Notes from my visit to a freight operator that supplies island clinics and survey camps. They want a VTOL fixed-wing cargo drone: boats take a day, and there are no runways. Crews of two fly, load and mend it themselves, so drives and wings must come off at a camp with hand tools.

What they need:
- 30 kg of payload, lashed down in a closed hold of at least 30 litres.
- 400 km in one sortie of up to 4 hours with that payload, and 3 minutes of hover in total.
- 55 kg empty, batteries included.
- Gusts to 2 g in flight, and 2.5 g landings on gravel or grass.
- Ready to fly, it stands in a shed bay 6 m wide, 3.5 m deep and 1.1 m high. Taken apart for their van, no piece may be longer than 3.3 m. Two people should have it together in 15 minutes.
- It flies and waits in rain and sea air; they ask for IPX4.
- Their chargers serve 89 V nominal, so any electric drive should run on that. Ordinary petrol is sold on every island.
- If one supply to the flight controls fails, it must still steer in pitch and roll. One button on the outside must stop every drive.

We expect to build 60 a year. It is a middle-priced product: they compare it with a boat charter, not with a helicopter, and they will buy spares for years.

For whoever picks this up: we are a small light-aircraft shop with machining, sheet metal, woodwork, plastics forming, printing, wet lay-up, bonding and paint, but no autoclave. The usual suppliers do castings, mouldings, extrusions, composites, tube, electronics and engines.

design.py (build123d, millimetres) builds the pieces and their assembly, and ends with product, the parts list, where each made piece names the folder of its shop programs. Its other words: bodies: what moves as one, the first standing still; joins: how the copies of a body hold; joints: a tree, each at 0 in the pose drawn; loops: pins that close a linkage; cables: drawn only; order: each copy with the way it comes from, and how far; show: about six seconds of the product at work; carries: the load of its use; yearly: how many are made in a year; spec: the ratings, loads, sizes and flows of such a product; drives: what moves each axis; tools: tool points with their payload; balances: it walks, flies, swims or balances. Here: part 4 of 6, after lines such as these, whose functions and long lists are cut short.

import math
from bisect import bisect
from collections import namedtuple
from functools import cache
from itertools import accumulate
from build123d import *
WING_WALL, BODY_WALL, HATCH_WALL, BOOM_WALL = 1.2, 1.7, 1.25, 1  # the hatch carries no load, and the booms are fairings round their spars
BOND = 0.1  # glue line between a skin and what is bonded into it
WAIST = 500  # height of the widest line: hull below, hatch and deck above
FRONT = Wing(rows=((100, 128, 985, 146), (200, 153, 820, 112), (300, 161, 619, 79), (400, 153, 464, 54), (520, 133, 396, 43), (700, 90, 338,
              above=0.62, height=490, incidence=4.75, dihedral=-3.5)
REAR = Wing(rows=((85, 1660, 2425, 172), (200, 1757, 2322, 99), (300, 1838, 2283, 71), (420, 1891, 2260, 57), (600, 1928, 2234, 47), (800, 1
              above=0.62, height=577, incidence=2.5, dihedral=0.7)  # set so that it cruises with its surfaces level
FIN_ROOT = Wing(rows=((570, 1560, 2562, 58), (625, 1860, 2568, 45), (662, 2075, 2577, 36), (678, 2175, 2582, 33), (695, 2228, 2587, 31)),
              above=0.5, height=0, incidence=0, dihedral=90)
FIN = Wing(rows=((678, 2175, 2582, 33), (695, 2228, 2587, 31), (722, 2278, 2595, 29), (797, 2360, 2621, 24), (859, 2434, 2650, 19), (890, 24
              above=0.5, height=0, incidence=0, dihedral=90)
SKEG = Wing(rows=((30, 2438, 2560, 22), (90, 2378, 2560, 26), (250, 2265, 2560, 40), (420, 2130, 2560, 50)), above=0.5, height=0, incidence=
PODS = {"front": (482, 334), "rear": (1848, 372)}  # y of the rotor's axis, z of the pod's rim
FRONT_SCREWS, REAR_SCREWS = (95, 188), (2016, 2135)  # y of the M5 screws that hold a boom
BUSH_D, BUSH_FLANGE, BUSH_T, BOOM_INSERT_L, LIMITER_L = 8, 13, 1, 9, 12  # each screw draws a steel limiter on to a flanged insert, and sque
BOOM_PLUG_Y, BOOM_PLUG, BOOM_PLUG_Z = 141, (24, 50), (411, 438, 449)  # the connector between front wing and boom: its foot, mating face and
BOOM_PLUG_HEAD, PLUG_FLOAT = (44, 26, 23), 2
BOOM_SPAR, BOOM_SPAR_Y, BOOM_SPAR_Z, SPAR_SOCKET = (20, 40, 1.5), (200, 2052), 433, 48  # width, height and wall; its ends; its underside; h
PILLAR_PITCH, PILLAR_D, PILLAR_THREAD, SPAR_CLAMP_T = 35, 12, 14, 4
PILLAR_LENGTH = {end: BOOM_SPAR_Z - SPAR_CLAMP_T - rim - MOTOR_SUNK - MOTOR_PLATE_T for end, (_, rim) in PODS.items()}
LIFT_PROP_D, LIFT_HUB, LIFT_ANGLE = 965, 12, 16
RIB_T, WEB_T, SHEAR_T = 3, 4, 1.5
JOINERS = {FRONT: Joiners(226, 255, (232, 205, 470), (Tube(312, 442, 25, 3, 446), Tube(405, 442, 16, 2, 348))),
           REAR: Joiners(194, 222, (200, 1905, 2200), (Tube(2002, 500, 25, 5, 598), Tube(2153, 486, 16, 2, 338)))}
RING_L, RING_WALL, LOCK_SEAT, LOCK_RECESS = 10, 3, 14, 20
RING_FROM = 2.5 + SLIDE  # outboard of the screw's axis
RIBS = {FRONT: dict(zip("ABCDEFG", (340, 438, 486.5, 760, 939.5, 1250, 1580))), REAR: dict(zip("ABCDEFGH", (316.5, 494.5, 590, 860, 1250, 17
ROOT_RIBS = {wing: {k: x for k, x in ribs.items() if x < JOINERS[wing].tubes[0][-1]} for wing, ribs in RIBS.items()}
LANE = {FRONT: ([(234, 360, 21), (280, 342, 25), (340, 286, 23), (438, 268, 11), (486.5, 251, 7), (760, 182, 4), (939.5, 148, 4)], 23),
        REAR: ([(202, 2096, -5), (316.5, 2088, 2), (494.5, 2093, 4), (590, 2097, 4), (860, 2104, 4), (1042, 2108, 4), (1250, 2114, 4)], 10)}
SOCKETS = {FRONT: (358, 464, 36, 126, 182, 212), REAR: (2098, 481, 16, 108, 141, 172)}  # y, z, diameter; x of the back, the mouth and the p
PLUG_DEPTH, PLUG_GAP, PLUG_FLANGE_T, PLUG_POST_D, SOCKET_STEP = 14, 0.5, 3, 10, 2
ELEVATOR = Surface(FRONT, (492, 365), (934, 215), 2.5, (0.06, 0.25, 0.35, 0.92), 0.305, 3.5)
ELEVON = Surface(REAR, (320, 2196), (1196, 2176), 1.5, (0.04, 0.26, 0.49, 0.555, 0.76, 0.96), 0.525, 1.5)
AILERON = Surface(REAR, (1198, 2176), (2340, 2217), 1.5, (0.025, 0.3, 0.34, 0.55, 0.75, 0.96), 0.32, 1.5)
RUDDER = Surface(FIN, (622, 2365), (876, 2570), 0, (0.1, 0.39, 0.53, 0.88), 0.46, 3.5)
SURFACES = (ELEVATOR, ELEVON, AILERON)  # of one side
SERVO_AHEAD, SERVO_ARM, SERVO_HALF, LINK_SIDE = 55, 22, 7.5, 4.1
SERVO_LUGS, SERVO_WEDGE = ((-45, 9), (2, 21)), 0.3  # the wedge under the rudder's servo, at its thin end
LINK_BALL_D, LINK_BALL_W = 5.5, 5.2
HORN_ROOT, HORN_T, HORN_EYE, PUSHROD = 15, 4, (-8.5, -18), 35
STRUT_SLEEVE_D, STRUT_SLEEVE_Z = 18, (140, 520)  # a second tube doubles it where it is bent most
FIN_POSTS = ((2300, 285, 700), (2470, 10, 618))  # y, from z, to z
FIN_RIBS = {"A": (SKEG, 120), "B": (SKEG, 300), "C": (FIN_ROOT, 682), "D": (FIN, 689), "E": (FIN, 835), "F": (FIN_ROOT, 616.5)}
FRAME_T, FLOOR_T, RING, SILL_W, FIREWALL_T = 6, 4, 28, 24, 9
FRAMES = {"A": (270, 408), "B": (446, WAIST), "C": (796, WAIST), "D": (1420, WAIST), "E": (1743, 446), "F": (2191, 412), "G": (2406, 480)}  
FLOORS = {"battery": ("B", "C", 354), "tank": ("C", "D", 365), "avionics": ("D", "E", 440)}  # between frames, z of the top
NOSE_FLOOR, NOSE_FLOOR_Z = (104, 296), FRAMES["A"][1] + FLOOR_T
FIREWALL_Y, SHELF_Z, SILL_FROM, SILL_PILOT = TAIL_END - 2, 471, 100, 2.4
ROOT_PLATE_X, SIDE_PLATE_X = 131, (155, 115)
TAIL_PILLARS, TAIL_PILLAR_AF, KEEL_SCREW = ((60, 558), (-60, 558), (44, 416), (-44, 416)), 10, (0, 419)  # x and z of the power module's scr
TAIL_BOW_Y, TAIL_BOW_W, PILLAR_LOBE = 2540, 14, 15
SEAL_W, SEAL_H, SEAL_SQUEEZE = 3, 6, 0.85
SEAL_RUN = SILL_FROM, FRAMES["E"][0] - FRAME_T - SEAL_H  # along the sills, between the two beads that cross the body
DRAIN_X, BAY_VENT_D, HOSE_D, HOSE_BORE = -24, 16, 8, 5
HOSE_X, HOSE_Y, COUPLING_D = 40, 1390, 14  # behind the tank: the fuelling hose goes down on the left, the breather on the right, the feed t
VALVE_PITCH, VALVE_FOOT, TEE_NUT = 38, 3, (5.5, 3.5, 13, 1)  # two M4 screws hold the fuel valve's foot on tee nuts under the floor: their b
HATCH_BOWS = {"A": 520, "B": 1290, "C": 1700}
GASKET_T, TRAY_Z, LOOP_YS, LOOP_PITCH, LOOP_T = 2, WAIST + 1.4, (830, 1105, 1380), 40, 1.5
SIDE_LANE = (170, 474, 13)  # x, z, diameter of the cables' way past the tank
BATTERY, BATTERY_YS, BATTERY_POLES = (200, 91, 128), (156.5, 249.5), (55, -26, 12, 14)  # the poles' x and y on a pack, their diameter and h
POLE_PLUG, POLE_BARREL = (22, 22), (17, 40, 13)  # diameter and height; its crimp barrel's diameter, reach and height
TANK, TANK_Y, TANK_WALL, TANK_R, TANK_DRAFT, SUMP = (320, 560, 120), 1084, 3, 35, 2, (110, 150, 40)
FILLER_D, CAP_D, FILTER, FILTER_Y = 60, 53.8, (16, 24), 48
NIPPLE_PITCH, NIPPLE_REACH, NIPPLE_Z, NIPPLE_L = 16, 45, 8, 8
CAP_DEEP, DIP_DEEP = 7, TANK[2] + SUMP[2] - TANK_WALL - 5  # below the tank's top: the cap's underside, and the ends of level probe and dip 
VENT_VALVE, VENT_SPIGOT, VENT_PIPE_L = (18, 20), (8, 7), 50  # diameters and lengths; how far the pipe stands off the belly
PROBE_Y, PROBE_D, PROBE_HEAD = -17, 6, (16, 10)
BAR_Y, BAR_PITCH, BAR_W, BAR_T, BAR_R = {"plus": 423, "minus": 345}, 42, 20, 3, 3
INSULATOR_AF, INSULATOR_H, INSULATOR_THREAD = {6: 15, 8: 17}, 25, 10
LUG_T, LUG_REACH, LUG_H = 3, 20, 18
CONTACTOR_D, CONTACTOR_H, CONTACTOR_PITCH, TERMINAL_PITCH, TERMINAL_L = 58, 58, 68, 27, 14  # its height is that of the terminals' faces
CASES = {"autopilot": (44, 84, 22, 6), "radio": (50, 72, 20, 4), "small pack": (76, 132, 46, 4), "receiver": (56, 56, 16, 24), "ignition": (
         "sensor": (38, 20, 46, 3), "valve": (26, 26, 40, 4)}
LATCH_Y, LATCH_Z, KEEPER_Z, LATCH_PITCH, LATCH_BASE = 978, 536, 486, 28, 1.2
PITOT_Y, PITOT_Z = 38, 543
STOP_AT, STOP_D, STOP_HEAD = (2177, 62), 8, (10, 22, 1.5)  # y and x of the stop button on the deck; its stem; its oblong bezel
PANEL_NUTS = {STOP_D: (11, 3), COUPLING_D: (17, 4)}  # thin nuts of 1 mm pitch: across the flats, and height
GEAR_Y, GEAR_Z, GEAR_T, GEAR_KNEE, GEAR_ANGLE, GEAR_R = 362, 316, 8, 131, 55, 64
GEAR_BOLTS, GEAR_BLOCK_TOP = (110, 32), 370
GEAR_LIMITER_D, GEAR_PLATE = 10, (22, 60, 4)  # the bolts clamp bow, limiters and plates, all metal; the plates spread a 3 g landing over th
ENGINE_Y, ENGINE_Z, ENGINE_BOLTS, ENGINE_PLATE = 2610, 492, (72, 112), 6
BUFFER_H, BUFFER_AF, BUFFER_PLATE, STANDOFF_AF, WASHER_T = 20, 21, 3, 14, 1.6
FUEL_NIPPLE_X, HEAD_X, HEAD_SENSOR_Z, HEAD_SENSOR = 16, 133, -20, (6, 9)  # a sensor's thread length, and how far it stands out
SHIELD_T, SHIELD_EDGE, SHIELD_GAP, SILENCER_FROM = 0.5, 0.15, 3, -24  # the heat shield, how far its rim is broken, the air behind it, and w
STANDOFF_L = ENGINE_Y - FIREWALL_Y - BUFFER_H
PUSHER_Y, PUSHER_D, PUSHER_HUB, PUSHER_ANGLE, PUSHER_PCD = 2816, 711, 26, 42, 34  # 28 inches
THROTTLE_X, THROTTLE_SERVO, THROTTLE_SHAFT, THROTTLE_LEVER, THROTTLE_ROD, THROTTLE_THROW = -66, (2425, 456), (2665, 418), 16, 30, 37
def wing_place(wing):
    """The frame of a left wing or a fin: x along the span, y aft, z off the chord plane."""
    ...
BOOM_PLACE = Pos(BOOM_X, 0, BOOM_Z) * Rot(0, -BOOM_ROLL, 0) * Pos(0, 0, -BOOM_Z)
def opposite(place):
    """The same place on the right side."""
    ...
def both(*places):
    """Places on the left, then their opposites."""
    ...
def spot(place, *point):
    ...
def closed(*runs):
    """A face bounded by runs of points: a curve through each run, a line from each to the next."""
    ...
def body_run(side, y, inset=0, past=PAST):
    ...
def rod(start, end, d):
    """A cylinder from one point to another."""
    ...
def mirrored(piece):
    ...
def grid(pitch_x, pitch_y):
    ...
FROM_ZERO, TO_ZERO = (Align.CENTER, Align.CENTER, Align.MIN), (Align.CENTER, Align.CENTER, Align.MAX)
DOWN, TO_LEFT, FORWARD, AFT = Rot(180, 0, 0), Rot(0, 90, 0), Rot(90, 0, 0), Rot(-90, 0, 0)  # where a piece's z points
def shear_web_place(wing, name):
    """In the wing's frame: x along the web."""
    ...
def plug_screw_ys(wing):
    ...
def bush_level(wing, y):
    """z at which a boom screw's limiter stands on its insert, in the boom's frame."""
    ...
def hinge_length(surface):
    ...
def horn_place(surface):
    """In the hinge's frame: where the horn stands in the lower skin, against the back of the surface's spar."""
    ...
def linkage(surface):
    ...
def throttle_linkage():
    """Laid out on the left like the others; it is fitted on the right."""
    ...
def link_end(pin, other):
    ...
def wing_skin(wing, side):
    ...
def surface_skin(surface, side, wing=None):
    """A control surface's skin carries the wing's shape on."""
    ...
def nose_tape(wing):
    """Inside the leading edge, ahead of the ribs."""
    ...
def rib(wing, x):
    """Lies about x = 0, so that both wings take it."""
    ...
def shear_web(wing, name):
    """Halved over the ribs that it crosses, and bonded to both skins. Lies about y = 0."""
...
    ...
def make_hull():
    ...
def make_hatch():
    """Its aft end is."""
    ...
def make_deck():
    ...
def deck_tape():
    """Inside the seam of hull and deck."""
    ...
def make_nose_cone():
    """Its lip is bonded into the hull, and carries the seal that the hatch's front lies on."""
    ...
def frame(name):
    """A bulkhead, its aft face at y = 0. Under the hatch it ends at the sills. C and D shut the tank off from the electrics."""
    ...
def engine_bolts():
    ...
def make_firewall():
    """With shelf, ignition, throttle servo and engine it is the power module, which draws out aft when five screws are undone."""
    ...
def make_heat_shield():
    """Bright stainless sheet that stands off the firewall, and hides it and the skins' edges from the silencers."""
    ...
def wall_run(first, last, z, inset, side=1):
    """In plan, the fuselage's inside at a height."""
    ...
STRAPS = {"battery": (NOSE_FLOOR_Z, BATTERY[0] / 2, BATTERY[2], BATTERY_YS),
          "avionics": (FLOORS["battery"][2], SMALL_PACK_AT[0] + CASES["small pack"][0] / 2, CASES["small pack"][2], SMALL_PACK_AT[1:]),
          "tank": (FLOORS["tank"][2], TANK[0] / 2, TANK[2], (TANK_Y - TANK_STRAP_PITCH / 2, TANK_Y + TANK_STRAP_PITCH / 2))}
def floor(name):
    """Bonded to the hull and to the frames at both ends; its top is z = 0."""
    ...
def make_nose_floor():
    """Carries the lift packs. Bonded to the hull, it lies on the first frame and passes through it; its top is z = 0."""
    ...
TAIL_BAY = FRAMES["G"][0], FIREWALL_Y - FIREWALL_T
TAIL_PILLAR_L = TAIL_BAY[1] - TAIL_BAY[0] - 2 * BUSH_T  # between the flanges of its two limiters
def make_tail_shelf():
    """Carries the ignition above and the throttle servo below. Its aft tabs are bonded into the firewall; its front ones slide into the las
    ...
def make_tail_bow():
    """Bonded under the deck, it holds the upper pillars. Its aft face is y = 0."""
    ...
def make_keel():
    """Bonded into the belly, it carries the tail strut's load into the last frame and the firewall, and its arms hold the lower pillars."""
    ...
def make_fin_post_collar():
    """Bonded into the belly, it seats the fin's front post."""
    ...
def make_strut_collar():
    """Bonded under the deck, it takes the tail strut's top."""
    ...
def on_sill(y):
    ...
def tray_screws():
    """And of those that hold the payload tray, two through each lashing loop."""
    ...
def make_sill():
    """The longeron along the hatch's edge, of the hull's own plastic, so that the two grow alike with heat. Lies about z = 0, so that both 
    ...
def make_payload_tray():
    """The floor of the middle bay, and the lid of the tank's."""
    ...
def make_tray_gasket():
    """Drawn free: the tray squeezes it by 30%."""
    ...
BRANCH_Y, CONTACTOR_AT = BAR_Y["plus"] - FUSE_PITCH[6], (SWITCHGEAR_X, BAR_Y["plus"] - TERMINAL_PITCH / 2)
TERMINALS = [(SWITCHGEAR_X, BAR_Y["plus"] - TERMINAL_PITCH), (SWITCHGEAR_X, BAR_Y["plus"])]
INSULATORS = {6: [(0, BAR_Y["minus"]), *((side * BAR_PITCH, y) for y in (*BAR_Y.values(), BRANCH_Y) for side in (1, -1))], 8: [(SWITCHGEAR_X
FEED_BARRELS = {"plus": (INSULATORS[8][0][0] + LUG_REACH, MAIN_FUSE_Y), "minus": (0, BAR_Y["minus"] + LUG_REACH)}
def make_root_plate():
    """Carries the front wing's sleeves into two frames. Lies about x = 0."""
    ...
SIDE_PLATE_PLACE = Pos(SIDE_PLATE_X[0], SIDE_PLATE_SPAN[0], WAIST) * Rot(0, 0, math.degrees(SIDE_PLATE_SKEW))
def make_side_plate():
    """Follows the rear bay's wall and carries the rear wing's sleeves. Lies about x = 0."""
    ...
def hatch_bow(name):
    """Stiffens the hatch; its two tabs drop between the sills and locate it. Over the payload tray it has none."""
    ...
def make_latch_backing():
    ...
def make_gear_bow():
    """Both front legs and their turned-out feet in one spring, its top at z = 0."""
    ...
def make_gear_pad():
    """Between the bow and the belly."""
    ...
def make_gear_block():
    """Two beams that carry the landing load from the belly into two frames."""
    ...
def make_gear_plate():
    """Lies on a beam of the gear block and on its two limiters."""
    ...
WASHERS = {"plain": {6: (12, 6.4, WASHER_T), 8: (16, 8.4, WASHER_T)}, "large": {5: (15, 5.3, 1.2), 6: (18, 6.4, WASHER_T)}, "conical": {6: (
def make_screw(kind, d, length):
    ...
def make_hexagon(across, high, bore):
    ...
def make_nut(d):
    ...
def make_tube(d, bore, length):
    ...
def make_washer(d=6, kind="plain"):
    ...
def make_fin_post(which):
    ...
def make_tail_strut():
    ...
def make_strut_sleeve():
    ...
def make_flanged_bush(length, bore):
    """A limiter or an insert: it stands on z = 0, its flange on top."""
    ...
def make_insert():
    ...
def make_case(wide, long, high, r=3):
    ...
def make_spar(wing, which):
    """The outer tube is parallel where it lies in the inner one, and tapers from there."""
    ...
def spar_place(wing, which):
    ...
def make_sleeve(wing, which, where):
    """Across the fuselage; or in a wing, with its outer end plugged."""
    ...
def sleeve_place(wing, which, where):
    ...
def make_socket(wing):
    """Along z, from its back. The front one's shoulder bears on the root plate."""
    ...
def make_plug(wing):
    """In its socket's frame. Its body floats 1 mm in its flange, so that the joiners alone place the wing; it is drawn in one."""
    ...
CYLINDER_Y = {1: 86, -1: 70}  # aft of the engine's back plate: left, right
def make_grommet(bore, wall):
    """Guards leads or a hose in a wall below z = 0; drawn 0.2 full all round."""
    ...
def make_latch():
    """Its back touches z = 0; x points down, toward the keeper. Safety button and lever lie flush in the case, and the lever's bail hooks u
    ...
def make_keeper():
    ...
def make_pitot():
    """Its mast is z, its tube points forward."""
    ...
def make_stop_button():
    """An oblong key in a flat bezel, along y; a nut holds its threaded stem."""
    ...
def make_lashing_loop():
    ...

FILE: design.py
def make_vent_valve():
    """Hangs under the cap, whose underside is z = 0. Its float shuts the breather against liquid, on a full, sloshing or overturned tank; its ports lie in the air above 18 litres."""
    d, long = VENT_VALVE
    with BuildPart() as valve:
        Cylinder(d / 2, long, align=TO_ZERO)
        Cylinder(VENT_SPIGOT[0] / 2, VENT_SPIGOT[1], align=FROM_ZERO)
        Box(4, 2 * d, 1.5, align=TO_ZERO, mode=Mode.SUBTRACT)
        Hole(1.7)
    return valve.part


def make_level_probe():
    """Its head lies on z = 0, in the cap; its tube reaches into the sump."""
    d, high = PROBE_HEAD
    with BuildPart() as probe:
        Cylinder(d / 2, high, align=FROM_ZERO)
        Cylinder(PROBE_D / 2, DIP_DEEP + NIPPLE_Z - high / 2, align=TO_ZERO)
    return probe.part


VENT_COLLAR = -BODY_WALL - 3.5, -BODY_WALL - 1.5


def make_vent_pipe():
    """z points out of the belly. Collar and bead hold it in its grommet; what drips from its mouth falls clear of the skin."""
    with BuildPart() as pipe:
        for d, (first, last) in (HOSE_BORE, (VENT_COLLAR[0] - NIPPLE_L, 0)), (HOSE_D + 6, VENT_COLLAR), (HOSE_D, (VENT_COLLAR[1], 0)), (HOSE_D + 1, (0, 1.5)), (HOSE_BORE, (0, VENT_PIPE_L)):
            add(rod((0, 0, first), (0, 0, last), d))
        Hole(1.7)
    return pipe.part


def make_fuel_valve():
    """Stands on z = 0; fuel comes in on top and leaves aft."""
    _, long, high, _ = CASES["valve"]
    z = FUEL_WAY["D"][1] - FLOORS["tank"][2]
    with BuildPart() as valve:
        add(make_case(*CASES["valve"]))
        with BuildSketch():
            SlotCenterToCenter(VALVE_PITCH, 12)
            with GridLocations(VALVE_PITCH, 0, 2, 1):
                Circle(2.25, mode=Mode.SUBTRACT)
        extrude(amount=VALVE_FOOT)
        add(rod((0, 0, high), (0, 0, high + NIPPLE_L), HOSE_BORE))
        add(rod((0, long / 2, z), (0, long / 2 + NIPPLE_L, z), HOSE_BORE))
    return valve.part


def make_tee_nut():
    """Its flange lies under z = 0; its prongs are not drawn."""
    barrel, high, flange, thick = TEE_NUT
    with BuildPart() as nut:
        Cylinder(barrel / 2, high, align=FROM_ZERO)
        Cylinder(flange / 2, thick, align=TO_ZERO)
        Hole(2)
    return nut.part


def make_fuelling_coupling():
    """z points out of the belly. It is shut until the pump's half is pushed in."""
    with BuildPart() as coupling:
        add(rod((0, 0, -20), (0, 0, 2), COUPLING_D))
        add(rod((0, 0, 0), (0, 0, 3), COUPLING_D + 6))
        add(rod((0, 0, -20 - NIPPLE_L), (0, 0, -20), HOSE_BORE))
        add(rod((0, 0, -10), (0, 0, 3), 8), mode=Mode.SUBTRACT)
    return coupling.part


def make_fuel_filter():
    """A weighted felt pickup, lying along y on z = 0, in the sump."""
    d, long = FILTER
    with BuildPart() as clunk:
        add(rod((0, -long / 2, d / 2), (0, long / 2, d / 2), d))
        fillet(clunk.edges().filter_by(GeomType.CIRCLE), 2)
        add(rod((0, -long / 2, d / 2), (0, -long / 2 - NIPPLE_L, d / 2), HOSE_BORE))
    return clunk.part


def make_lift_battery():
    x, y, d, high = BATTERY_POLES
    with BuildPart() as pack:
        add(make_case(*BATTERY))
        with Locations((x, y, BATTERY[2]), (-x, y, BATTERY[2])):
            Cylinder(d / 2, high, align=FROM_ZERO)
    return pack.part


def make_pole_plug():
    """Latches on a pack's pole, for which it is keyed; its lead is crimped into the barrel, along x."""
    d, reach, z = POLE_BARREL
    with BuildPart() as plug:
        Cylinder(POLE_PLUG[0] / 2, POLE_PLUG[1], align=FROM_ZERO)
        add(rod((0, 0, z), (reach, 0, z), d))
        Cylinder(BATTERY_POLES[2] / 2, BATTERY_POLES[3], align=FROM_ZERO, mode=Mode.SUBTRACT)
    return plug.part


def make_cable_lug(d, bolt=6):
    """A right-angle lug: its barrel stands up at +x."""
    with BuildPart() as lug:
        with BuildSketch(), Locations((LUG_REACH / 2, 0)):
            SlotCenterToCenter(LUG_REACH, bolt + 11)
        extrude(amount=LUG_T)
        add(rod((LUG_REACH, 0, 0), (LUG_REACH, 0, LUG_H), d))
        Hole(bolt / 2 + 0.2)
    return lug.part


def make_hatch_seal():
    """A foam bead along a sill, drawn free: the hatch's wall squeezes it by 28%. Lies about z = 0, so that both sides take it."""
    def level(z, outer):
        runs = [wall_run(*SEAL_RUN, WAIST + SEAL_H / 2, inset) for inset in (outer, HATCH_WALL - SEAL_SQUEEZE + SEAL_W)]
        return closed(*([(*p, z) for p in run] for run in (runs[0], runs[1][::-1])))

    with BuildPart() as bead:
        loft([level(-SEAL_H / 2, HATCH_WALL + 0.3), level(0, HATCH_WALL - SEAL_SQUEEZE), level(SEAL_H / 2, HATCH_WALL + 0.3)], ruled=True)
    return bead.part


def cross_seal(first):
    """The same bead under an end of the hatch. Its feet butt on the beads along the sills."""
    def section(y, outer):
        return closed(body_run(1, first + y, outer, 0), body_run(1, first + y, HATCH_WALL - SEAL_SQUEEZE + SEAL_W, 0)[::-1])

    with BuildPart() as bead:
        loft([section(0, HATCH_WALL + 0.3), section(SEAL_H / 2, HATCH_WALL - SEAL_SQUEEZE), section(SEAL_H, HATCH_WALL + 0.3)], ruled=True)
    return bead.part


def plug_spigot(play):
    """The keyed nose of the boom's plug, so much larger all round."""
    wide, long = (size - 5 + 2 * play for size in BOOM_PLUG)
    with BuildSketch(mode=Mode.PRIVATE) as outline:
        SlotOverall(long, wide, rotation=90)
        with Locations((wide / 2, 0)):
            Rectangle(4, 3 - 2 * play, mode=Mode.SUBTRACT)
    return outline.sketch


def make_boom_plug():
    """Stands in the front wing, and enters the boom's socket as the boom is set down; in the boom's frame."""
    foot, face, _ = BOOM_PLUG_Z
    with BuildPart() as plug:
        with BuildSketch(Plane.XY.offset(face)):
            add(plug_spigot(0))
        extrude(amount=10, taper=3)
        with BuildSketch(Plane.XY.offset(foot)):
            SlotOverall(*BOOM_PLUG[::-1], rotation=90)
        extrude(amount=face - foot)
    return plug.part


def make_boom_socket():
    """Its head branches to both controllers."""
    _, face, shoulder = BOOM_PLUG_Z
    wide, long, high = BOOM_PLUG_HEAD
    with BuildPart() as socket:
        with BuildSketch(Plane.XY.offset(face + 0.5)):
            SlotOverall(*BOOM_PLUG[::-1], rotation=90)
        extrude(amount=shoulder + 2 - face)
        with BuildSketch(Plane.XY.offset(shoulder + 0.5)):
            RectangleRounded(wide, long, 4)
        extrude(amount=high - 0.5)
        with BuildSketch(Plane.XY.offset(face)):
            add(plug_spigot(0.2))
        extrude(amount=10.5, mode=Mode.SUBTRACT)
    return socket.part


def make_socket_mount():
    """A rubber ring that lets the socket find the plug; drawn 0.2 full."""
    with BuildPart() as ring:
        with BuildSketch(Plane.XY.offset(BOOM_PLUG_Z[2])):
            SlotOverall(*(size + 2 * PLUG_FLOAT + 0.4 for size in BOOM_PLUG[::-1]), rotation=90)
            SlotOverall(*BOOM_PLUG[::-1], rotation=90, mode=Mode.SUBTRACT)
        extrude(amount=-9)
    return ring.part


# ================================================================ pieces of the families above
def make_frame_a():
    return frame("A")


def make_frame_b():
    return frame("B")


def make_frame_c():
    return frame("C")


def make_frame_d():
    return frame("D")


def make_frame_e():
    return frame("E")


def make_frame_f():
    return frame("F")


def make_frame_g():
    return frame("G")


def make_battery_floor():
    return floor("battery")


def make_tank_floor():
    return floor("tank")


def make_avionics_floor():
    return floor("avionics")


def make_tail_pillar():
    return spacer(TAIL_PILLAR_AF, TAIL_PILLAR_L, 5, PILLAR_THREAD, hexagon=True)


def make_hatch_bow_a():
    return hatch_bow("A")


def make_hatch_bow_b():
    return hatch_bow("B")


def make_hatch_bow_c():
    return hatch_bow("C")


def make_left_fin_fairing():
    return wing_skin(FIN_ROOT, -1)


def make_right_fin_fairing():
    return wing_skin(FIN_ROOT, 1)


def make_left_fin_skin():
    return wing_skin(FIN, -1)


def make_right_fin_skin():
    return wing_skin(FIN, 1)


def make_left_skeg_skin():
    return wing_skin(SKEG, -1)


def make_right_skeg_skin():
    return wing_skin(SKEG, 1)


def make_fin_rib_a():
    return rib(*FIN_RIBS["A"])


def make_fin_rib_b():
    return rib(*FIN_RIBS["B"])


def make_fin_rib_c():
    return rib(*FIN_RIBS["C"])


def make_fin_rib_d():
    return rib(*FIN_RIBS["D"])


def make_fin_rib_e():
    return rib(*FIN_RIBS["E"])


def make_fin_rib_f():
    return rib(*FIN_RIBS["F"])


def make_left_rudder_skin():
    return surface_skin(RUDDER, -1, FIN)


def make_right_rudder_skin():
    return surface_skin(RUDDER, 1, FIN)


def make_left_rudder_foot_skin():
    return surface_skin(RUDDER, -1, FIN_ROOT)


def make_right_rudder_foot_skin():
    return surface_skin(RUDDER, 1, FIN_ROOT)


def make_rudder_cove_web():
    return hinge_web(RUDDER, -1)


def make_rudder_spar():
    return hinge_web(RUDDER, 1)


def make_rudder_horn_rib():
    return horn_rib(RUDDER)


def make_rudder_inner_rib():
    return end_rib(RUDDER, "inner")


def make_rudder_joint_rib():
    return end_rib(RUDDER, "joint")


def make_rudder_outer_rib():
    return end_rib(RUDDER, "outer")


def make_fin_tip():
    return tip(FIN)


def make_skeg_shoe():
    return tip(SKEG)


def make_left_front_upper_skin():
    return wing_skin(FRONT, 1)


def make_right_front_upper_skin():
    return mirrored(make_left_front_upper_skin())


def make_left_front_lower_skin():
    return wing_skin(FRONT, -1)


def make_right_front_lower_skin():
    return mirrored(make_left_front_lower_skin())


def make_left_front_tip():
    return tip(FRONT)


def make_right_front_tip():
    return mirrored(make_left_front_tip())


def make_left_front_root_block():
    return root_block(FRONT)


def make_right_front_root_block():
    return mirrored(make_left_front_root_block())


def make_left_front_hard_point():
    return hard_point(FRONT)


def make_right_front_hard_point():
    return mirrored(make_left_front_hard_point())


def make_front_rib_a():
    return rib(FRONT, RIBS[FRONT]["A"])


def make_front_rib_b():
    return rib(FRONT, RIBS[FRONT]["B"])


def make_front_rib_c():
    return rib(FRONT, RIBS[FRONT]["C"])


def make_front_rib_d():
    return rib(FRONT, RIBS[FRONT]["D"])


def make_front_rib_e():
    return rib(FRONT, RIBS[FRONT]["E"])


def make_front_rib_f():
    return rib(FRONT, RIBS[FRONT]["F"])


def make_front_rib_g():
    return rib(FRONT, RIBS[FRONT]["G"])


def make_front_inner_web():
    return shear_web(FRONT, "inner")


def make_front_outer_web():
    return shear_web(FRONT, "outer")


def make_left_rear_upper_skin():
    return wing_skin(REAR, 1)


def make_right_rear_upper_skin():
    return mirrored(make_left_rear_upper_skin())


def make_left_rear_lower_skin():
    return wing_skin(REAR, -1)


def make_right_rear_lower_skin():
    return mirrored(make_left_rear_lower_skin())


def make_left_rear_tip():
    return tip(REAR)


def make_right_rear_tip():
    return mirrored(make_left_rear_tip())


def make_left_rear_root_block():
    return root_block(REAR)


def make_right_rear_root_block():
    return mirrored(make_left_rear_root_block())


def make_left_rear_hard_point():
    return hard_point(REAR)


def make_right_rear_hard_point():
    return mirrored(make_left_rear_hard_point())


def make_rear_rib_a():
    return rib(REAR, RIBS[REAR]["A"])


def make_rear_rib_b():
    return rib(REAR, RIBS[REAR]["B"])


def make_rear_rib_c():
    return rib(REAR, RIBS[REAR]["C"])


def make_rear_rib_d():
    return rib(REAR, RIBS[REAR]["D"])


def make_rear_rib_e():
    return rib(REAR, RIBS[REAR]["E"])


def make_rear_rib_f():
    return rib(REAR, RIBS[REAR]["F"])


def make_rear_rib_g():
    return rib(REAR, RIBS[REAR]["G"])


def make_rear_rib_h():
    return rib(REAR, RIBS[REAR]["H"])


def make_rear_inner_web():
    return shear_web(REAR, "inner")


def make_rear_aft_web():
    return shear_web(REAR, "aft")


def make_rear_outer_web():
    return shear_web(REAR, "outer")


def make_main_lock_ring():
    return lock_ring(0)


def make_drag_lock_ring():
    return lock_ring(1)


def make_left_elevator_upper_skin():
    return surface_skin(ELEVATOR, 1)


def make_right_elevator_upper_skin():
    return mirrored(make_left_elevator_upper_skin())


def make_left_elevator_lower_skin():
    return surface_skin(ELEVATOR, -1)


def make_right_elevator_lower_skin():
    return mirrored(make_left_elevator_lower_skin())


def make_elevator_cove_web():
    return hinge_web(ELEVATOR, -1)


def make_elevator_spar():
    return hinge_web(ELEVATOR, 1)


def make_elevator_horn_rib():
    return horn_rib(ELEVATOR)


def make_elevator_inner_rib():
    return end_rib(ELEVATOR, "inner")


def make_elevator_outer_rib():
    return end_rib(ELEVATOR, "outer")


def make_left_elevon_upper_skin():
    return surface_skin(ELEVON, 1)


def make_right_elevon_upper_skin():
    return mirrored(make_left_elevon_upper_skin())


def make_left_elevon_lower_skin():
    return surface_skin(ELEVON, -1)


def make_right_elevon_lower_skin():
    return mirrored(make_left_elevon_lower_skin())


def make_elevon_cove_web():
    return hinge_web(ELEVON, -1)


def make_elevon_spar():
    return hinge_web(ELEVON, 1)


def make_elevon_horn_rib():
    return horn_rib(ELEVON)


def make_elevon_inner_rib():
    return end_rib(ELEVON, "inner")


def make_elevon_outer_rib():
    return end_rib(ELEVON, "outer")


def make_left_aileron_upper_skin():
    return surface_skin(AILERON, 1)


def make_right_aileron_upper_skin():
    return mirrored(make_left_aileron_upper_skin())


def make_left_aileron_lower_skin():
    return surface_skin(AILERON, -1)


def make_right_aileron_lower_skin():
    return mirrored(make_left_aileron_lower_skin())


def make_aileron_cove_web():
    return hinge_web(AILERON, -1)


def make_aileron_spar():
    return hinge_web(AILERON, 1)


def make_aileron_horn_rib():
    return horn_rib(AILERON)


def make_aileron_inner_rib():
    return end_rib(AILERON, "inner")


def make_aileron_outer_rib():
    return end_rib(AILERON, "outer")


def make_left_servo_frame():
    return servo_frame()


def make_right_servo_frame():
    return mirrored(make_left_servo_frame())


def make_left_servo_cover():
    return servo_cover()


def make_right_servo_cover():
    return mirrored(make_left_servo_cover())


def make_left_outer_boom_skin():
    return boom_skin(1)


def make_right_outer_boom_skin():
    return mirrored(make_left_outer_boom_skin())


def make_left_inner_boom_skin():
    return boom_skin(-1)


def make_right_inner_boom_skin():
    return mirrored(make_left_inner_boom_skin())


def make_left_front_saddle():
    return front_saddle()


def make_right_front_saddle():
    return mirrored(make_left_front_saddle())


def make_left_rear_saddle():
    return rear_saddle()


def make_right_rear_saddle():
    return mirrored(make_left_rear_saddle())


def make_front_boom_former():
    return boom_former("front")


def make_middle_boom_former():
    return boom_former("middle")


def make_front_pillar():
    return spacer(PILLAR_D, PILLAR_LENGTH["front"], 5, PILLAR_THREAD)


def make_rear_boom_former():
    return boom_former("rear")


def make_rear_pillar():
    return spacer(PILLAR_D, PILLAR_LENGTH["rear"], 5, PILLAR_THREAD)


def make_engine_standoff():
    return spacer(STANDOFF_AF, STANDOFF_L, 6, STANDOFF_L / 2, hexagon=True)


# ================================================================ where the pieces stand
FIN_PLACE, ENGINE_PLACE = wing_place(FIN), Pos(0, ENGINE_Y, ENGINE_Z)
TANK_PLACE = Pos(0, TANK_Y, FLOORS["tank"][2] + TANK[2] / 2)
FILLER_PLACE, FILTER_PLACE = TANK_PLACE * Pos(0, 0, TANK[2] / 2), TANK_PLACE * Pos(0, FILTER_Y, TANK_WALL - TANK[2] / 2 - SUMP[2])
PACK_PLACES = [Pos(0, y, NOSE_FLOOR_Z) * Rot(0, 0, turn) for y, turn in zip(BATTERY_YS, (0, 180))]
PANEL_Z = WAIST + FLOOR_T
BAR_Z, TERMINAL_Z = PANEL_Z + INSULATOR_H, PANEL_Z + CONTACTOR_H
SERIES_BEND, MINUS_BENDS = (0, sum(BATTERY_YS) / 2), ((120, 322), (104, 400))  # in plan, corners of the lead between the packs and of the one to the minus bar
PILLARS = grid(PILLAR_PITCH, PILLAR_PITCH)
BOOM_SCREWS = [(wing, y) for wing, ys in ((FRONT, FRONT_SCREWS), (REAR, REAR_SCREWS)) for y in ys]
LINK_SCREW = Pos(LINK_BALL_W / 2, 0, 0) * TO_LEFT
LINKAGES = [*map(linkage, SURFACES), throttle_linkage(), linkage(RUDDER)]


def linked(part, flip=Location()):
    """Eight places: in the linkages of the left surfaces, of the right ones, of the throttle and of the rudder."""
    left = [part(link) for link in LINKAGES]
    return left[:3] + [opposite(place) * flip for place in left]


SERVOS = linked(lambda link: link.servo)


def pushrods():
    """The throttle has a long rod of its own."""
    *wings, _, rudder = linked(lambda link: rod_place(link, PUSHROD))
    return [*wings, rudder]


def servo_screws():
    return [place for lug in SERVO_LUGS for place in linked(lambda link: link.servo * Pos(*lug, -SERVO_HALF - 1.5) * DOWN)]


def rod_place(link, length):
    return link_end(link.arm_pin, link.horn_pin) * Pos(0, 0, ((link.arm_pin.position - link.horn_pin.position).length + length) / 2)


def throttle_studs():
    pins = throttle_linkage()[2:]
    return [opposite(link_end(*pins[::way]) * Pos(0, 0, THROTTLE_ROD + 7.5)) for way in (1, -1)]


def hinge_points():
    """Of the left surfaces, the right ones and the rudder."""
    def places(*surfaces):
        return [linkage(surface).axis * Pos(share * hinge_length(surface), 0, 0) for surface in surfaces for share in surface.hinges]

    return both(*places(*SURFACES)) + places(RUDDER)


def horn_places():
    *wings, rudder = (linkage(surface).axis * horn_place(surface) for surface in (*SURFACES, RUDDER))
    return [*both(*wings), opposite(rudder)]


def rib_places(wing, x):
    return both(wing_place(wing) * Pos(x, 0, 0))


def rib_grommets(wing):
    return both(*(wing_place(wing) * Pos(x + RIB_T / 2, y, z) * TO_LEFT for x, y, z in LANE[wing][0] if x in ROOT_RIBS[wing].values()))


def web_places(surface, aft):
    place = linkage(surface).axis * Pos(0, web_y(aft), 0)
    return [place, opposite(place) * Rot(0, 0, 180)]


def horn_rib_places(surface):
    return both(*(linkage(surface).axis * Pos(horn_place(surface).position.X + way * (HORN_T + RIB_T + BOND) / 2, 0, 0) for way in (1, -1)))


def shear_web_places(wing, name):
    place = wing_place(wing) * shear_web_place(wing, name)
    return [place, opposite(place) * Rot(0, 0, 180)]


def joiner_place(wing, which):
    return Pos(0, *JOINERS[wing].tubes[which][:2])


def lock_rings(which):
    """Left front, left rear, right front, right rear."""
    return both(*(Pos(joiners.lock + RING_FROM, *joiners.tubes[which][:2]) * TO_LEFT for joiners in JOINERS.values()))


def lock_screws():
    return both(*(Pos(joiners.lock, y, z + d / 2 + LOCK_SEAT) for joiners in JOINERS.values() for y, z, d, *_ in joiners.tubes))


def socket_places(wing):
    y, z, _, back, *_ = SOCKETS[wing]
    return both(Pos(back, y, z) * TO_LEFT)


def plug_screws():
    """Two each: left front, left rear, right front, right rear."""
    return both(*(Pos(end - PLUG_FLANGE_T, y, z) * TO_LEFT * DOWN for wing, (_, z, *_, end) in SOCKETS.items() for y in plug_screw_ys(wing)))


def on_booms(*places):
    return both(*(BOOM_PLACE * place for place in places))


def on_motors(*places):
    """Left front, left rear, right front, right rear."""
    return on_booms(*(motor_place(end) * place for end in PODS for place in places))


def on_rotors(*places):
    return on_motors(*(Rot(0, 0, LIFT_ANGLE) * place for place in places))


def boom_bushes(place=Location()):
    return on_booms(*(Pos(0, y, bush_level(wing, y)) * place for wing, y in BOOM_SCREWS))

def on_spar(*places):
    """Over each motor, from the boom spar's underside."""
    return on_booms(*(Pos(0, y, BOOM_SPAR_Z) * place for y, _ in PODS.values() for place in places))


def on_floor(name, x=0, y=0, z=0):
    return Pos(x, y, FLOORS[name][2] + z)


def under_skin(place):
    """For a nut behind a fitting of hull or deck; its corners bear on the hollow side of the skin."""
    return place * Pos(0, 0, -BODY_WALL - BOND) * DOWN


def valve_feet(z):
    return [on_floor("tank", side * VALVE_PITCH / 2, HOSE_Y, z) for side in (1, -1)]


def latch_parts(*places):
    return both(*(base * place for base in (latch_place(), keeper_place()) for place in places))


def latch_backings():
    """The skin is hollow behind a flat plate."""
    return both(*(base * Pos(0, 0, -wall - 2 * BOND) for base, wall in ((latch_place(), HATCH_WALL), (keeper_place(), BODY_WALL))))


def strap_places(what):
    z, _, _, ys = STRAPS[what]
    return [Pos(0, y, z) for y in ys]


def on_frames(ways):
    """On the front faces, for grommets. ways: a frame, with x and z."""
    return [Pos(x, FRAMES[name][0] - FRAME_T, z) * FORWARD for name, (x, z) in ways]


def gear_bolts(z, way=Location()):
    return [Pos(x, GEAR_Y + y, z) * way for x, y in grid(*GEAR_BOLTS)]


def engine_mounts(y, way):
    return [Pos(x, y, z) * way for x, z in engine_bolts()]


def pillar_ends(ahead):
    """Four screws go through limiters in the last frame into the pillars, and squeeze no wood."""
    return [Pos(x, TAIL_BAY[0] - FRAME_T - ahead, z) * FORWARD for x, z in TAIL_PILLARS]


def firewall_ends(behind):
    """Four go through the heat shield and the firewall's limiters into them, and one into the keel."""
    return [Pos(x, FIREWALL_Y + behind, z) * AFT for x, z in (*TAIL_PILLARS, KEEL_SCREW)]


def pole_plugs():
    """The front pack's plus, both ends of the series lead, and the aft pack's minus; each points along its lead."""
    x, y, *_ = BATTERY_POLES
    poles = [spot(place, side * x, y, BATTERY[2]) for place in PACK_PLACES for side in (1, -1)]
    return [Plane(pole, Vector(*aim, pole.Z) - pole, (0, 0, 1)).location for pole, aim in zip(poles, (FEED_BARRELS["plus"], SERIES_BEND, SERIES_BEND, MINUS_BENDS[0]))]


def on_insulators(d, z, way=Location()):
    return [Pos(*at, z) * way for at in INSULATORS[d]]


def on_terminals(up):
    return [Pos(*at, TERMINAL_Z + up) for at in TERMINALS]


def wing_lugs():
    """Their barrels point down: left plus, left minus, right plus, right minus."""
    return [Rot(0, 0, turn) * Pos(BAR_PITCH, side * y, BAR_Z + under + LUG_T) * DOWN for side, turn in ((1, 0), (-1, 180)) for y, under in ((BRANCH_Y, 0), (BAR_Y["minus"], BAR_T))]


def head_sensors():
    """In the engine's frame, z out of the head: left, right."""
    return [Pos(side * HEAD_X, y, HEAD_SENSOR_Z) * Rot(0, 90 * side, 0) for side, y in CYLINDER_Y.items()]


def on_crank(y):
    return Pos(0, y, ENGINE_Z) * Rot(0, -PUSHER_ANGLE, 0) * AFT


if __name__ == "__main__":
    assembly = Compound(children=[
        Location() * make_hull(),  # Hull-1
        Location() * make_deck(),  # Deck-1
        Location() * deck_tape(),  # Left deck tape-1
        Location() * mirrored(deck_tape()),  # Right deck tape-1
        Location() * make_hatch(),  # Hatch-1
        Location() * make_nose_cone(),  # Nose cone-1
        Pos(0, FRAMES["A"][0], 0) * make_frame_a(),  # Frame A-1
        Pos(0, FRAMES["B"][0], 0) * make_frame_b(),  # Frame B-1
        Pos(0, FRAMES["C"][0], 0) * make_frame_c(),  # Frame C-1
        Pos(0, FRAMES["D"][0], 0) * make_frame_d(),  # Frame D-1
        Pos(0, FRAMES["E"][0], 0) * make_frame_e(),  # Frame E-1
        Pos(0, FRAMES["F"][0], 0) * make_frame_f(),  # Frame F-1
        Pos(0, FRAMES["G"][0], 0) * make_frame_g(),  # Frame G-1
        Pos(0, FIREWALL_Y, 0) * make_firewall(),  # Firewall-1
        on_floor("battery") * make_battery_floor(),  # Battery floor-1
        on_floor("tank") * make_tank_floor(),  # Tank floor-1
        on_floor("avionics") * make_avionics_floor(),  # Avionics floor-1
        Pos(0, 0, NOSE_FLOOR_Z) * make_nose_floor(),  # Nose floor-1
        Pos(0, 0, SHELF_Z) * make_tail_shelf(),  # Tail shelf-1
        Location() * make_keel(),  # Keel-1
        Pos(0, TAIL_BAY[1] - BUSH_T, KEEL_SCREW[1]) * AFT * make_insert(),  # Keel insert-1
        Pos(0, TAIL_BOW_Y, 0) * make_tail_bow(),  # Tail bow-1
        *[place * make_tail_pillar() for place in (Pos(x, TAIL_BAY[0] + BUSH_T, z) * AFT for x, z in TAIL_PILLARS)],  # Tail pillar
        *[place * DOWN * make_flanged_bush(FRAME_T + BUSH_T, 5.3) for place in pillar_ends(0)],  # Frame limiter
        *[place * DOWN * make_flanged_bush(FIREWALL_T + BUSH_T, 5.3) for place in firewall_ends(0)],  # Firewall limiter
        *[place * make_washer(5, "large") for place in pillar_ends(0)],  # Module washer
        *[place * make_tube(15, 5.3, SHIELD_GAP) for place in firewall_ends(0)],  # Shield spacer
        Pos(0, FIREWALL_Y + SHIELD_GAP, 0) * make_heat_shield(),  # Heat shield-1
        *[place * make_screw("cap", 5, 20) for place in pillar_ends(WASHERS["large"][5][2]) + firewall_ends(SHIELD_GAP + SHIELD_T)],  # Module screw
        *[place * make_sill() for place in (Pos(0, 0, WAIST - FRAME_T / 2) * Rot(0, turn, 0) for turn in (0, 180))],  # Sill
        *[place * make_hatch_seal() for place in (Pos(0, 0, WAIST + SEAL_H / 2) * Rot(0, turn, 0) for turn in (0, 180))],  # Hatch seal
        Location() * cross_seal(SEAL_RUN[0] - SEAL_H),  # Front hatch seal-1
        Location() * cross_seal(SEAL_RUN[1]),  # Rear hatch seal-1
        *[place * make_root_plate() for place in both(Pos(ROOT_PLATE_X, 0, 0))],  # Root plate
        *[place * make_side_plate() for place in both(SIDE_PLATE_PLACE)],  # Side plate
        Pos(0, HATCH_BOWS["A"], 0) * make_hatch_bow_a(),  # Hatch bow A-1
        Pos(0, HATCH_BOWS["B"], 0) * make_hatch_bow_b(),  # Hatch bow B-1
        Pos(0, HATCH_BOWS["C"], 0) * make_hatch_bow_c(),  # Hatch bow C-1
        *[place * make_latch_backing() for place in latch_backings()],  # Latch backing
        *[place * make_latch() for place in both(latch_place())],  # Latch
        *[place * make_keeper() for place in both(keeper_place())],  # Keeper
        *[place * make_screw("tapping", 2.9, 9.5) for place in latch_parts(*(Pos(0, side * LATCH_PITCH / 2, LATCH_BASE) for side in (1, -1)))],  # Latch screw
        Pos(0, 0, TRAY_Z) * make_payload_tray(),  # Payload tray-1
        Pos(0, 0, WAIST) * make_tray_gasket(),  # Tray gasket-1
        *[place * make_lashing_loop() for place in both(*(Pos(*on_sill(y), TRAY_Z + FRAME_T) for y in LOOP_YS))],  # Lashing loop
        *[place * make_screw("tapping", 2.9, 16) for place in both(*(Pos(*at, TRAY_Z + FRAME_T + LOOP_T) for at in tray_screws()))],  # Tray screw
        Pos(0, PITOT_Y, PITOT_Z) * make_pitot(),  # Pitot probe-1
        vent_place() * Pos(0, 0, -BODY_WALL) * DOWN * make_grommet(HOSE_D, BODY_WALL),  # Vent grommet-1
        vent_place() * make_vent_pipe(),  # Vent pipe-1
        rudder_lead_place() * make_grommet(HOSE_D, BODY_WALL),  # Deck grommet-1
        *[place * make_grommet(HOSE_D, FRAME_T) for place in on_frames(HOSE_WAYS)],  # Hose grommet
        *[place * make_grommet(SIDE_LANE[2], FRAME_T) for place in on_frames((name, (side * SIDE_LANE[0], SIDE_LANE[1])) for name in "CD" for side in (1, -1))],  # Lane grommet
        coupling_place() * make_fuelling_coupling(),  # Fuelling coupling-1
        under_skin(coupling_place()) * make_hexagon(*PANEL_NUTS[COUPLING_D], COUPLING_D),  # Coupling nut-1
        stop_place() * make_stop_button(),  # Stop button-1
        under_skin(stop_place()) * make_hexagon(*PANEL_NUTS[STOP_D], STOP_D),  # Button nut-1

        Pos(0, GEAR_Y, GEAR_Z) * make_gear_bow(),  # Gear bow-1
        Location() * make_gear_pad(),  # Gear pad-1
        Location() * make_gear_block(),  # Gear block-1
        *[place * make_tube(GEAR_LIMITER_D, 6.4, GEAR_BLOCK_TOP - GEAR_Z) for place in gear_bolts(GEAR_Z)],  # Gear limiter
        *[place * make_gear_plate() for place in both(Pos(GEAR_BOLTS[0] / 2, GEAR_Y, GEAR_BLOCK_TOP))],  # Gear plate
        *[place * make_screw("cap", 6, 80) for place in gear_bolts(GEAR_Z - GEAR_T, DOWN)],  # Gear bolt
        *[place * make_washer() for place in gear_bolts(GEAR_BLOCK_TOP + GEAR_PLATE[2])],  # Gear washer
        *[place * make_nut(6) for place in gear_bolts(GEAR_BLOCK_TOP + GEAR_PLATE[2] + WASHER_T)],  # Gear nut

        FIN_PLACE * make_left_fin_fairing(),  # Left fin fairing-1
        FIN_PLACE * make_right_fin_fairing(),  # Right fin fairing-1
        FIN_PLACE * make_left_fin_skin(),  # Left fin skin-1
        FIN_PLACE * make_right_fin_skin(),  # Right fin skin-1
        FIN_PLACE * make_left_skeg_skin(),  # Left skeg skin-1
        FIN_PLACE * make_right_skeg_skin(),  # Right skeg skin-1
        FIN_PLACE * Pos(FIN_RIBS["A"][1], 0, 0) * make_fin_rib_a(),  # Fin rib A-1
        FIN_PLACE * Pos(FIN_RIBS["B"][1], 0, 0) * make_fin_rib_b(),  # Fin rib B-1
        FIN_PLACE * Pos(FIN_RIBS["C"][1], 0, 0) * make_fin_rib_c(),  # Fin rib C-1
        FIN_PLACE * Pos(FIN_RIBS["D"][1], 0, 0) * make_fin_rib_d(),  # Fin rib D-1
        FIN_PLACE * Pos(FIN_RIBS["E"][1], 0, 0) * make_fin_rib_e(),  # Fin rib E-1
        FIN_PLACE * Pos(FIN_RIBS["F"][1], 0, 0) * make_fin_rib_f(),  # Fin rib F-1
        FIN_PLACE * make_fin_tip(),  # Fin tip-1
        FIN_PLACE * make_skeg_shoe(),  # Skeg shoe-1
        Pos(0, *FIN_POSTS[1][:2]) * make_tail_strut(),  # Tail strut-1
        Pos(0, FIN_POSTS[1][0], STRUT_SLEEVE_Z[0]) * make_strut_sleeve(),  # Strut sleeve-1
        Location() * make_strut_collar(),  # Strut collar-1
        Location() * make_fin_post_collar(),  # Fin post collar-1
        Pos(0, *FIN_POSTS[0][:2]) * make_fin_post(0),  # Front fin post-1
        Pos(0, *FIN_POSTS[1][:2]) * make_fin_post(1),  # Rear fin post-1
        FIN_PLACE * make_left_rudder_skin(),  # Left rudder skin-1
        FIN_PLACE * make_right_rudder_skin(),  # Right rudder skin-1
        FIN_PLACE * make_left_rudder_foot_skin(),  # Left rudder foot skin-1
        FIN_PLACE * make_right_rudder_foot_skin(),  # Right rudder foot skin-1
        web_places(RUDDER, -1)[0] * make_rudder_cove_web(),  # Rudder cove web-1
        web_places(RUDDER, 1)[0] * make_rudder_spar(),  # Rudder spar-1
        *[place * make_rudder_horn_rib() for place in horn_rib_places(RUDDER)[2:]],  # Rudder horn rib
        FIN_PLACE * Pos(end_rib_x(RUDDER, "inner"), 0, 0) * make_rudder_inner_rib(),  # Rudder inner rib-1
        FIN_PLACE * Pos(end_rib_x(RUDDER, "joint"), 0, 0) * make_rudder_joint_rib(),  # Rudder joint rib-1
        FIN_PLACE * Pos(end_rib_x(RUDDER, "outer"), 0, 0) * make_rudder_outer_rib(),  # Rudder outer rib-1
        SERVOS[-1] * make_rudder_servo_frame(),  # Rudder servo frame-1

        wing_place(FRONT) * make_left_front_upper_skin(),  # Left front upper skin-1
        opposite(wing_place(FRONT)) * make_right_front_upper_skin(),  # Right front upper skin-1
        wing_place(FRONT) * make_left_front_lower_skin(),  # Left front lower skin-1
        opposite(wing_place(FRONT)) * make_right_front_lower_skin(),  # Right front lower skin-1
        wing_place(FRONT) * make_left_front_tip(),  # Left front tip-1
        opposite(wing_place(FRONT)) * make_right_front_tip(),  # Right front tip-1
        wing_place(FRONT) * make_left_front_root_block(),  # Left front root block-1
        opposite(wing_place(FRONT)) * make_right_front_root_block(),  # Right front root block-1
        wing_place(FRONT) * make_left_front_hard_point(),  # Left front hard point-1
        opposite(wing_place(FRONT)) * make_right_front_hard_point(),  # Right front hard point-1
        *[place * make_front_rib_a() for place in rib_places(FRONT, RIBS[FRONT]["A"])],  # Front rib A
        *[place * make_front_rib_b() for place in rib_places(FRONT, RIBS[FRONT]["B"])],  # Front rib B
        *[place * make_front_rib_c() for place in rib_places(FRONT, RIBS[FRONT]["C"])],  # Front rib C
        *[place * make_front_rib_d() for place in rib_places(FRONT, RIBS[FRONT]["D"])],  # Front rib D
        *[place * make_front_rib_e() for place in rib_places(FRONT, RIBS[FRONT]["E"])],  # Front rib E
        *[place * make_front_rib_f() for place in rib_places(FRONT, RIBS[FRONT]["F"])],  # Front rib F
        *[place * make_front_rib_g() for place in rib_places(FRONT, RIBS[FRONT]["G"])],  # Front rib G
        *[place * make_spar(FRONT, 0) for place in both(spar_place(FRONT, 0))],  # Front inner spar
        *[place * make_spar(FRONT, 1) for place in both(spar_place(FRONT, 1))],  # Front outer spar
        *[place * make_front_inner_web() for place in shear_web_places(FRONT, "inner")],  # Front inner web
        *[place * make_front_outer_web() for place in shear_web_places(FRONT, "outer")],  # Front outer web
        wing_place(FRONT) * nose_tape(FRONT),  # Left front nose tape-1
        opposite(wing_place(FRONT)) * mirrored(nose_tape(FRONT)),  # Right front nose tape-1
        joiner_place(FRONT, 0) * make_joiner(FRONT, 0),  # Front main joiner-1
        sleeve_place(FRONT, 0, "body") * make_sleeve(FRONT, 0, "body"),  # Front main body sleeve-1
        *[place * make_sleeve(FRONT, 0, "wing") for place in both(sleeve_place(FRONT, 0, "wing"))],  # Front main wing sleeve
        joiner_place(FRONT, 1) * make_joiner(FRONT, 1),  # Front drag joiner-1
        sleeve_place(FRONT, 1, "body") * make_sleeve(FRONT, 1, "body"),  # Front drag body sleeve-1
        *[place * make_sleeve(FRONT, 1, "wing") for place in both(sleeve_place(FRONT, 1, "wing"))],  # Front drag wing sleeve
        *[place * make_grommet(LANE[FRONT][1], RIB_T) for place in rib_grommets(FRONT)],  # Front grommet
        *[place * make_socket(FRONT) for place in socket_places(FRONT)],  # Front socket
        *[place * make_plug(FRONT) for place in socket_places(FRONT)],  # Front plug

        wing_place(REAR) * make_left_rear_upper_skin(),  # Left rear upper skin-1
        opposite(wing_place(REAR)) * make_right_rear_upper_skin(),  # Right rear upper skin-1
        wing_place(REAR) * make_left_rear_lower_skin(),  # Left rear lower skin-1
        opposite(wing_place(REAR)) * make_right_rear_lower_skin(),  # Right rear lower skin-1
        wing_place(REAR) * make_left_rear_tip(),  # Left rear tip-1
        opposite(wing_place(REAR)) * make_right_rear_tip(),  # Right rear tip-1
        wing_place(REAR) * make_left_rear_root_block(),  # Left rear root block-1
        opposite(wing_place(REAR)) * make_right_rear_root_block(),  # Right rear root block-1
        wing_place(REAR) * make_left_rear_hard_point(),  # Left rear hard point-1
        opposite(wing_place(REAR)) * make_right_rear_hard_point(),  # Right rear hard point-1
        *[place * make_rear_rib_a() for place in rib_places(REAR, RIBS[REAR]["A"])],  # Rear rib A
        *[place * make_rear_rib_b() for place in rib_places(REAR, RIBS[REAR]["B"])],  # Rear rib B
        *[place * make_rear_rib_c() for place in rib_places(REAR, RIBS[REAR]["C"])],  # Rear rib C
        *[place * make_rear_rib_d() for place in rib_places(REAR, RIBS[REAR]["D"])],  # Rear rib D
        *[place * make_rear_rib_e() for place in rib_places(REAR, RIBS[REAR]["E"])],  # Rear rib E
        *[place * make_rear_rib_f() for place in rib_places(REAR, RIBS[REAR]["F"])],  # Rear rib F
        *[place * make_rear_rib_g() for place in rib_places(REAR, RIBS[REAR]["G"])],  # Rear rib G
        *[place * make_rear_rib_h() for place in rib_places(REAR, RIBS[REAR]["H"])],  # Rear rib H
        *[place * make_spar(REAR, 0) for place in both(spar_place(REAR, 0))],  # Rear inner spar
        *[place * make_spar(REAR, 1) for place in both(spar_place(REAR, 1))],  # Rear outer spar
        *[place * make_rear_inner_web() for place in shear_web_places(REAR, "inner")],  # Rear inner web
        *[place * make_rear_aft_web() for place in shear_web_places(REAR, "aft")],  # Rear aft web
        *[place * make_rear_outer_web() for place in shear_web_places(REAR, "outer")],  # Rear outer web
        wing_place(REAR) * nose_tape(REAR),  # Left rear nose tape-1
        opposite(wing_place(REAR)) * mirrored(nose_tape(REAR)),  # Right rear nose tape-1
        joiner_place(REAR, 0) * make_joiner(REAR, 0),  # Rear main joiner-1
        sleeve_place(REAR, 0, "body") * make_sleeve(REAR, 0, "body"),  # Rear main body sleeve-1
        *[place * make_sleeve(REAR, 0, "wing") for place in both(sleeve_place(REAR, 0, "wing"))],  # Rear main wing sleeve
        joiner_place(REAR, 1) * make_joiner(REAR, 1),  # Rear drag joiner-1
        sleeve_place(REAR, 1, "body") * make_sleeve(REAR, 1, "body"),  # Rear drag body sleeve-1
        *[place * make_sleeve(REAR, 1, "wing") for place in both(sleeve_place(REAR, 1, "wing"))],  # Rear drag wing sleeve
        *[place * make_grommet(LANE[REAR][1], RIB_T) for place in rib_grommets(REAR)],  # Rear grommet
        *[place * make_socket(REAR) for place in socket_places(REAR)],  # Rear socket
        *[place * make_plug(REAR) for place in socket_places(REAR)],  # Rear plug
        *[place * make_screw("tapping", 2.9, 13) for place in plug_screws()],  # Plug screw

        *[place * make_main_lock_ring() for place in lock_rings(0)],  # Main lock ring
        *[place * make_drag_lock_ring() for place in lock_rings(1)],  # Drag lock ring
        *[place * make_insert() for place in lock_screws()],  # Lock insert
        *[place * make_screw("cap", 5, 12) for place in lock_screws()],  # Lock screw
        wing_place(FRONT) * make_left_elevator_upper_skin(),  # Left elevator upper skin-1
        opposite(wing_place(FRONT)) * make_right_elevator_upper_skin(),  # Right elevator upper skin-1
        wing_place(FRONT) * make_left_elevator_lower_skin(),  # Left elevator lower skin-1
        opposite(wing_place(FRONT)) * make_right_elevator_lower_skin(),  # Right elevator lower skin-1
        *[place * make_elevator_cove_web() for place in web_places(ELEVATOR, -1)],  # Elevator cove web
        *[place * make_elevator_spar() for place in web_places(ELEVATOR, 1)],  # Elevator spar
        *[place * make_elevator_horn_rib() for place in horn_rib_places(ELEVATOR)],  # Elevator horn rib
        *[place * make_elevator_inner_rib() for place in rib_places(ELEVATOR.wing, end_rib_x(ELEVATOR, "inner"))],  # Elevator inner rib
        *[place * make_elevator_outer_rib() for place in rib_places(ELEVATOR.wing, end_rib_x(ELEVATOR, "outer"))],  # Elevator outer rib
        wing_place(REAR) * make_left_elevon_upper_skin(),  # Left elevon upper skin-1
        opposite(wing_place(REAR)) * make_right_elevon_upper_skin(),  # Right elevon upper skin-1
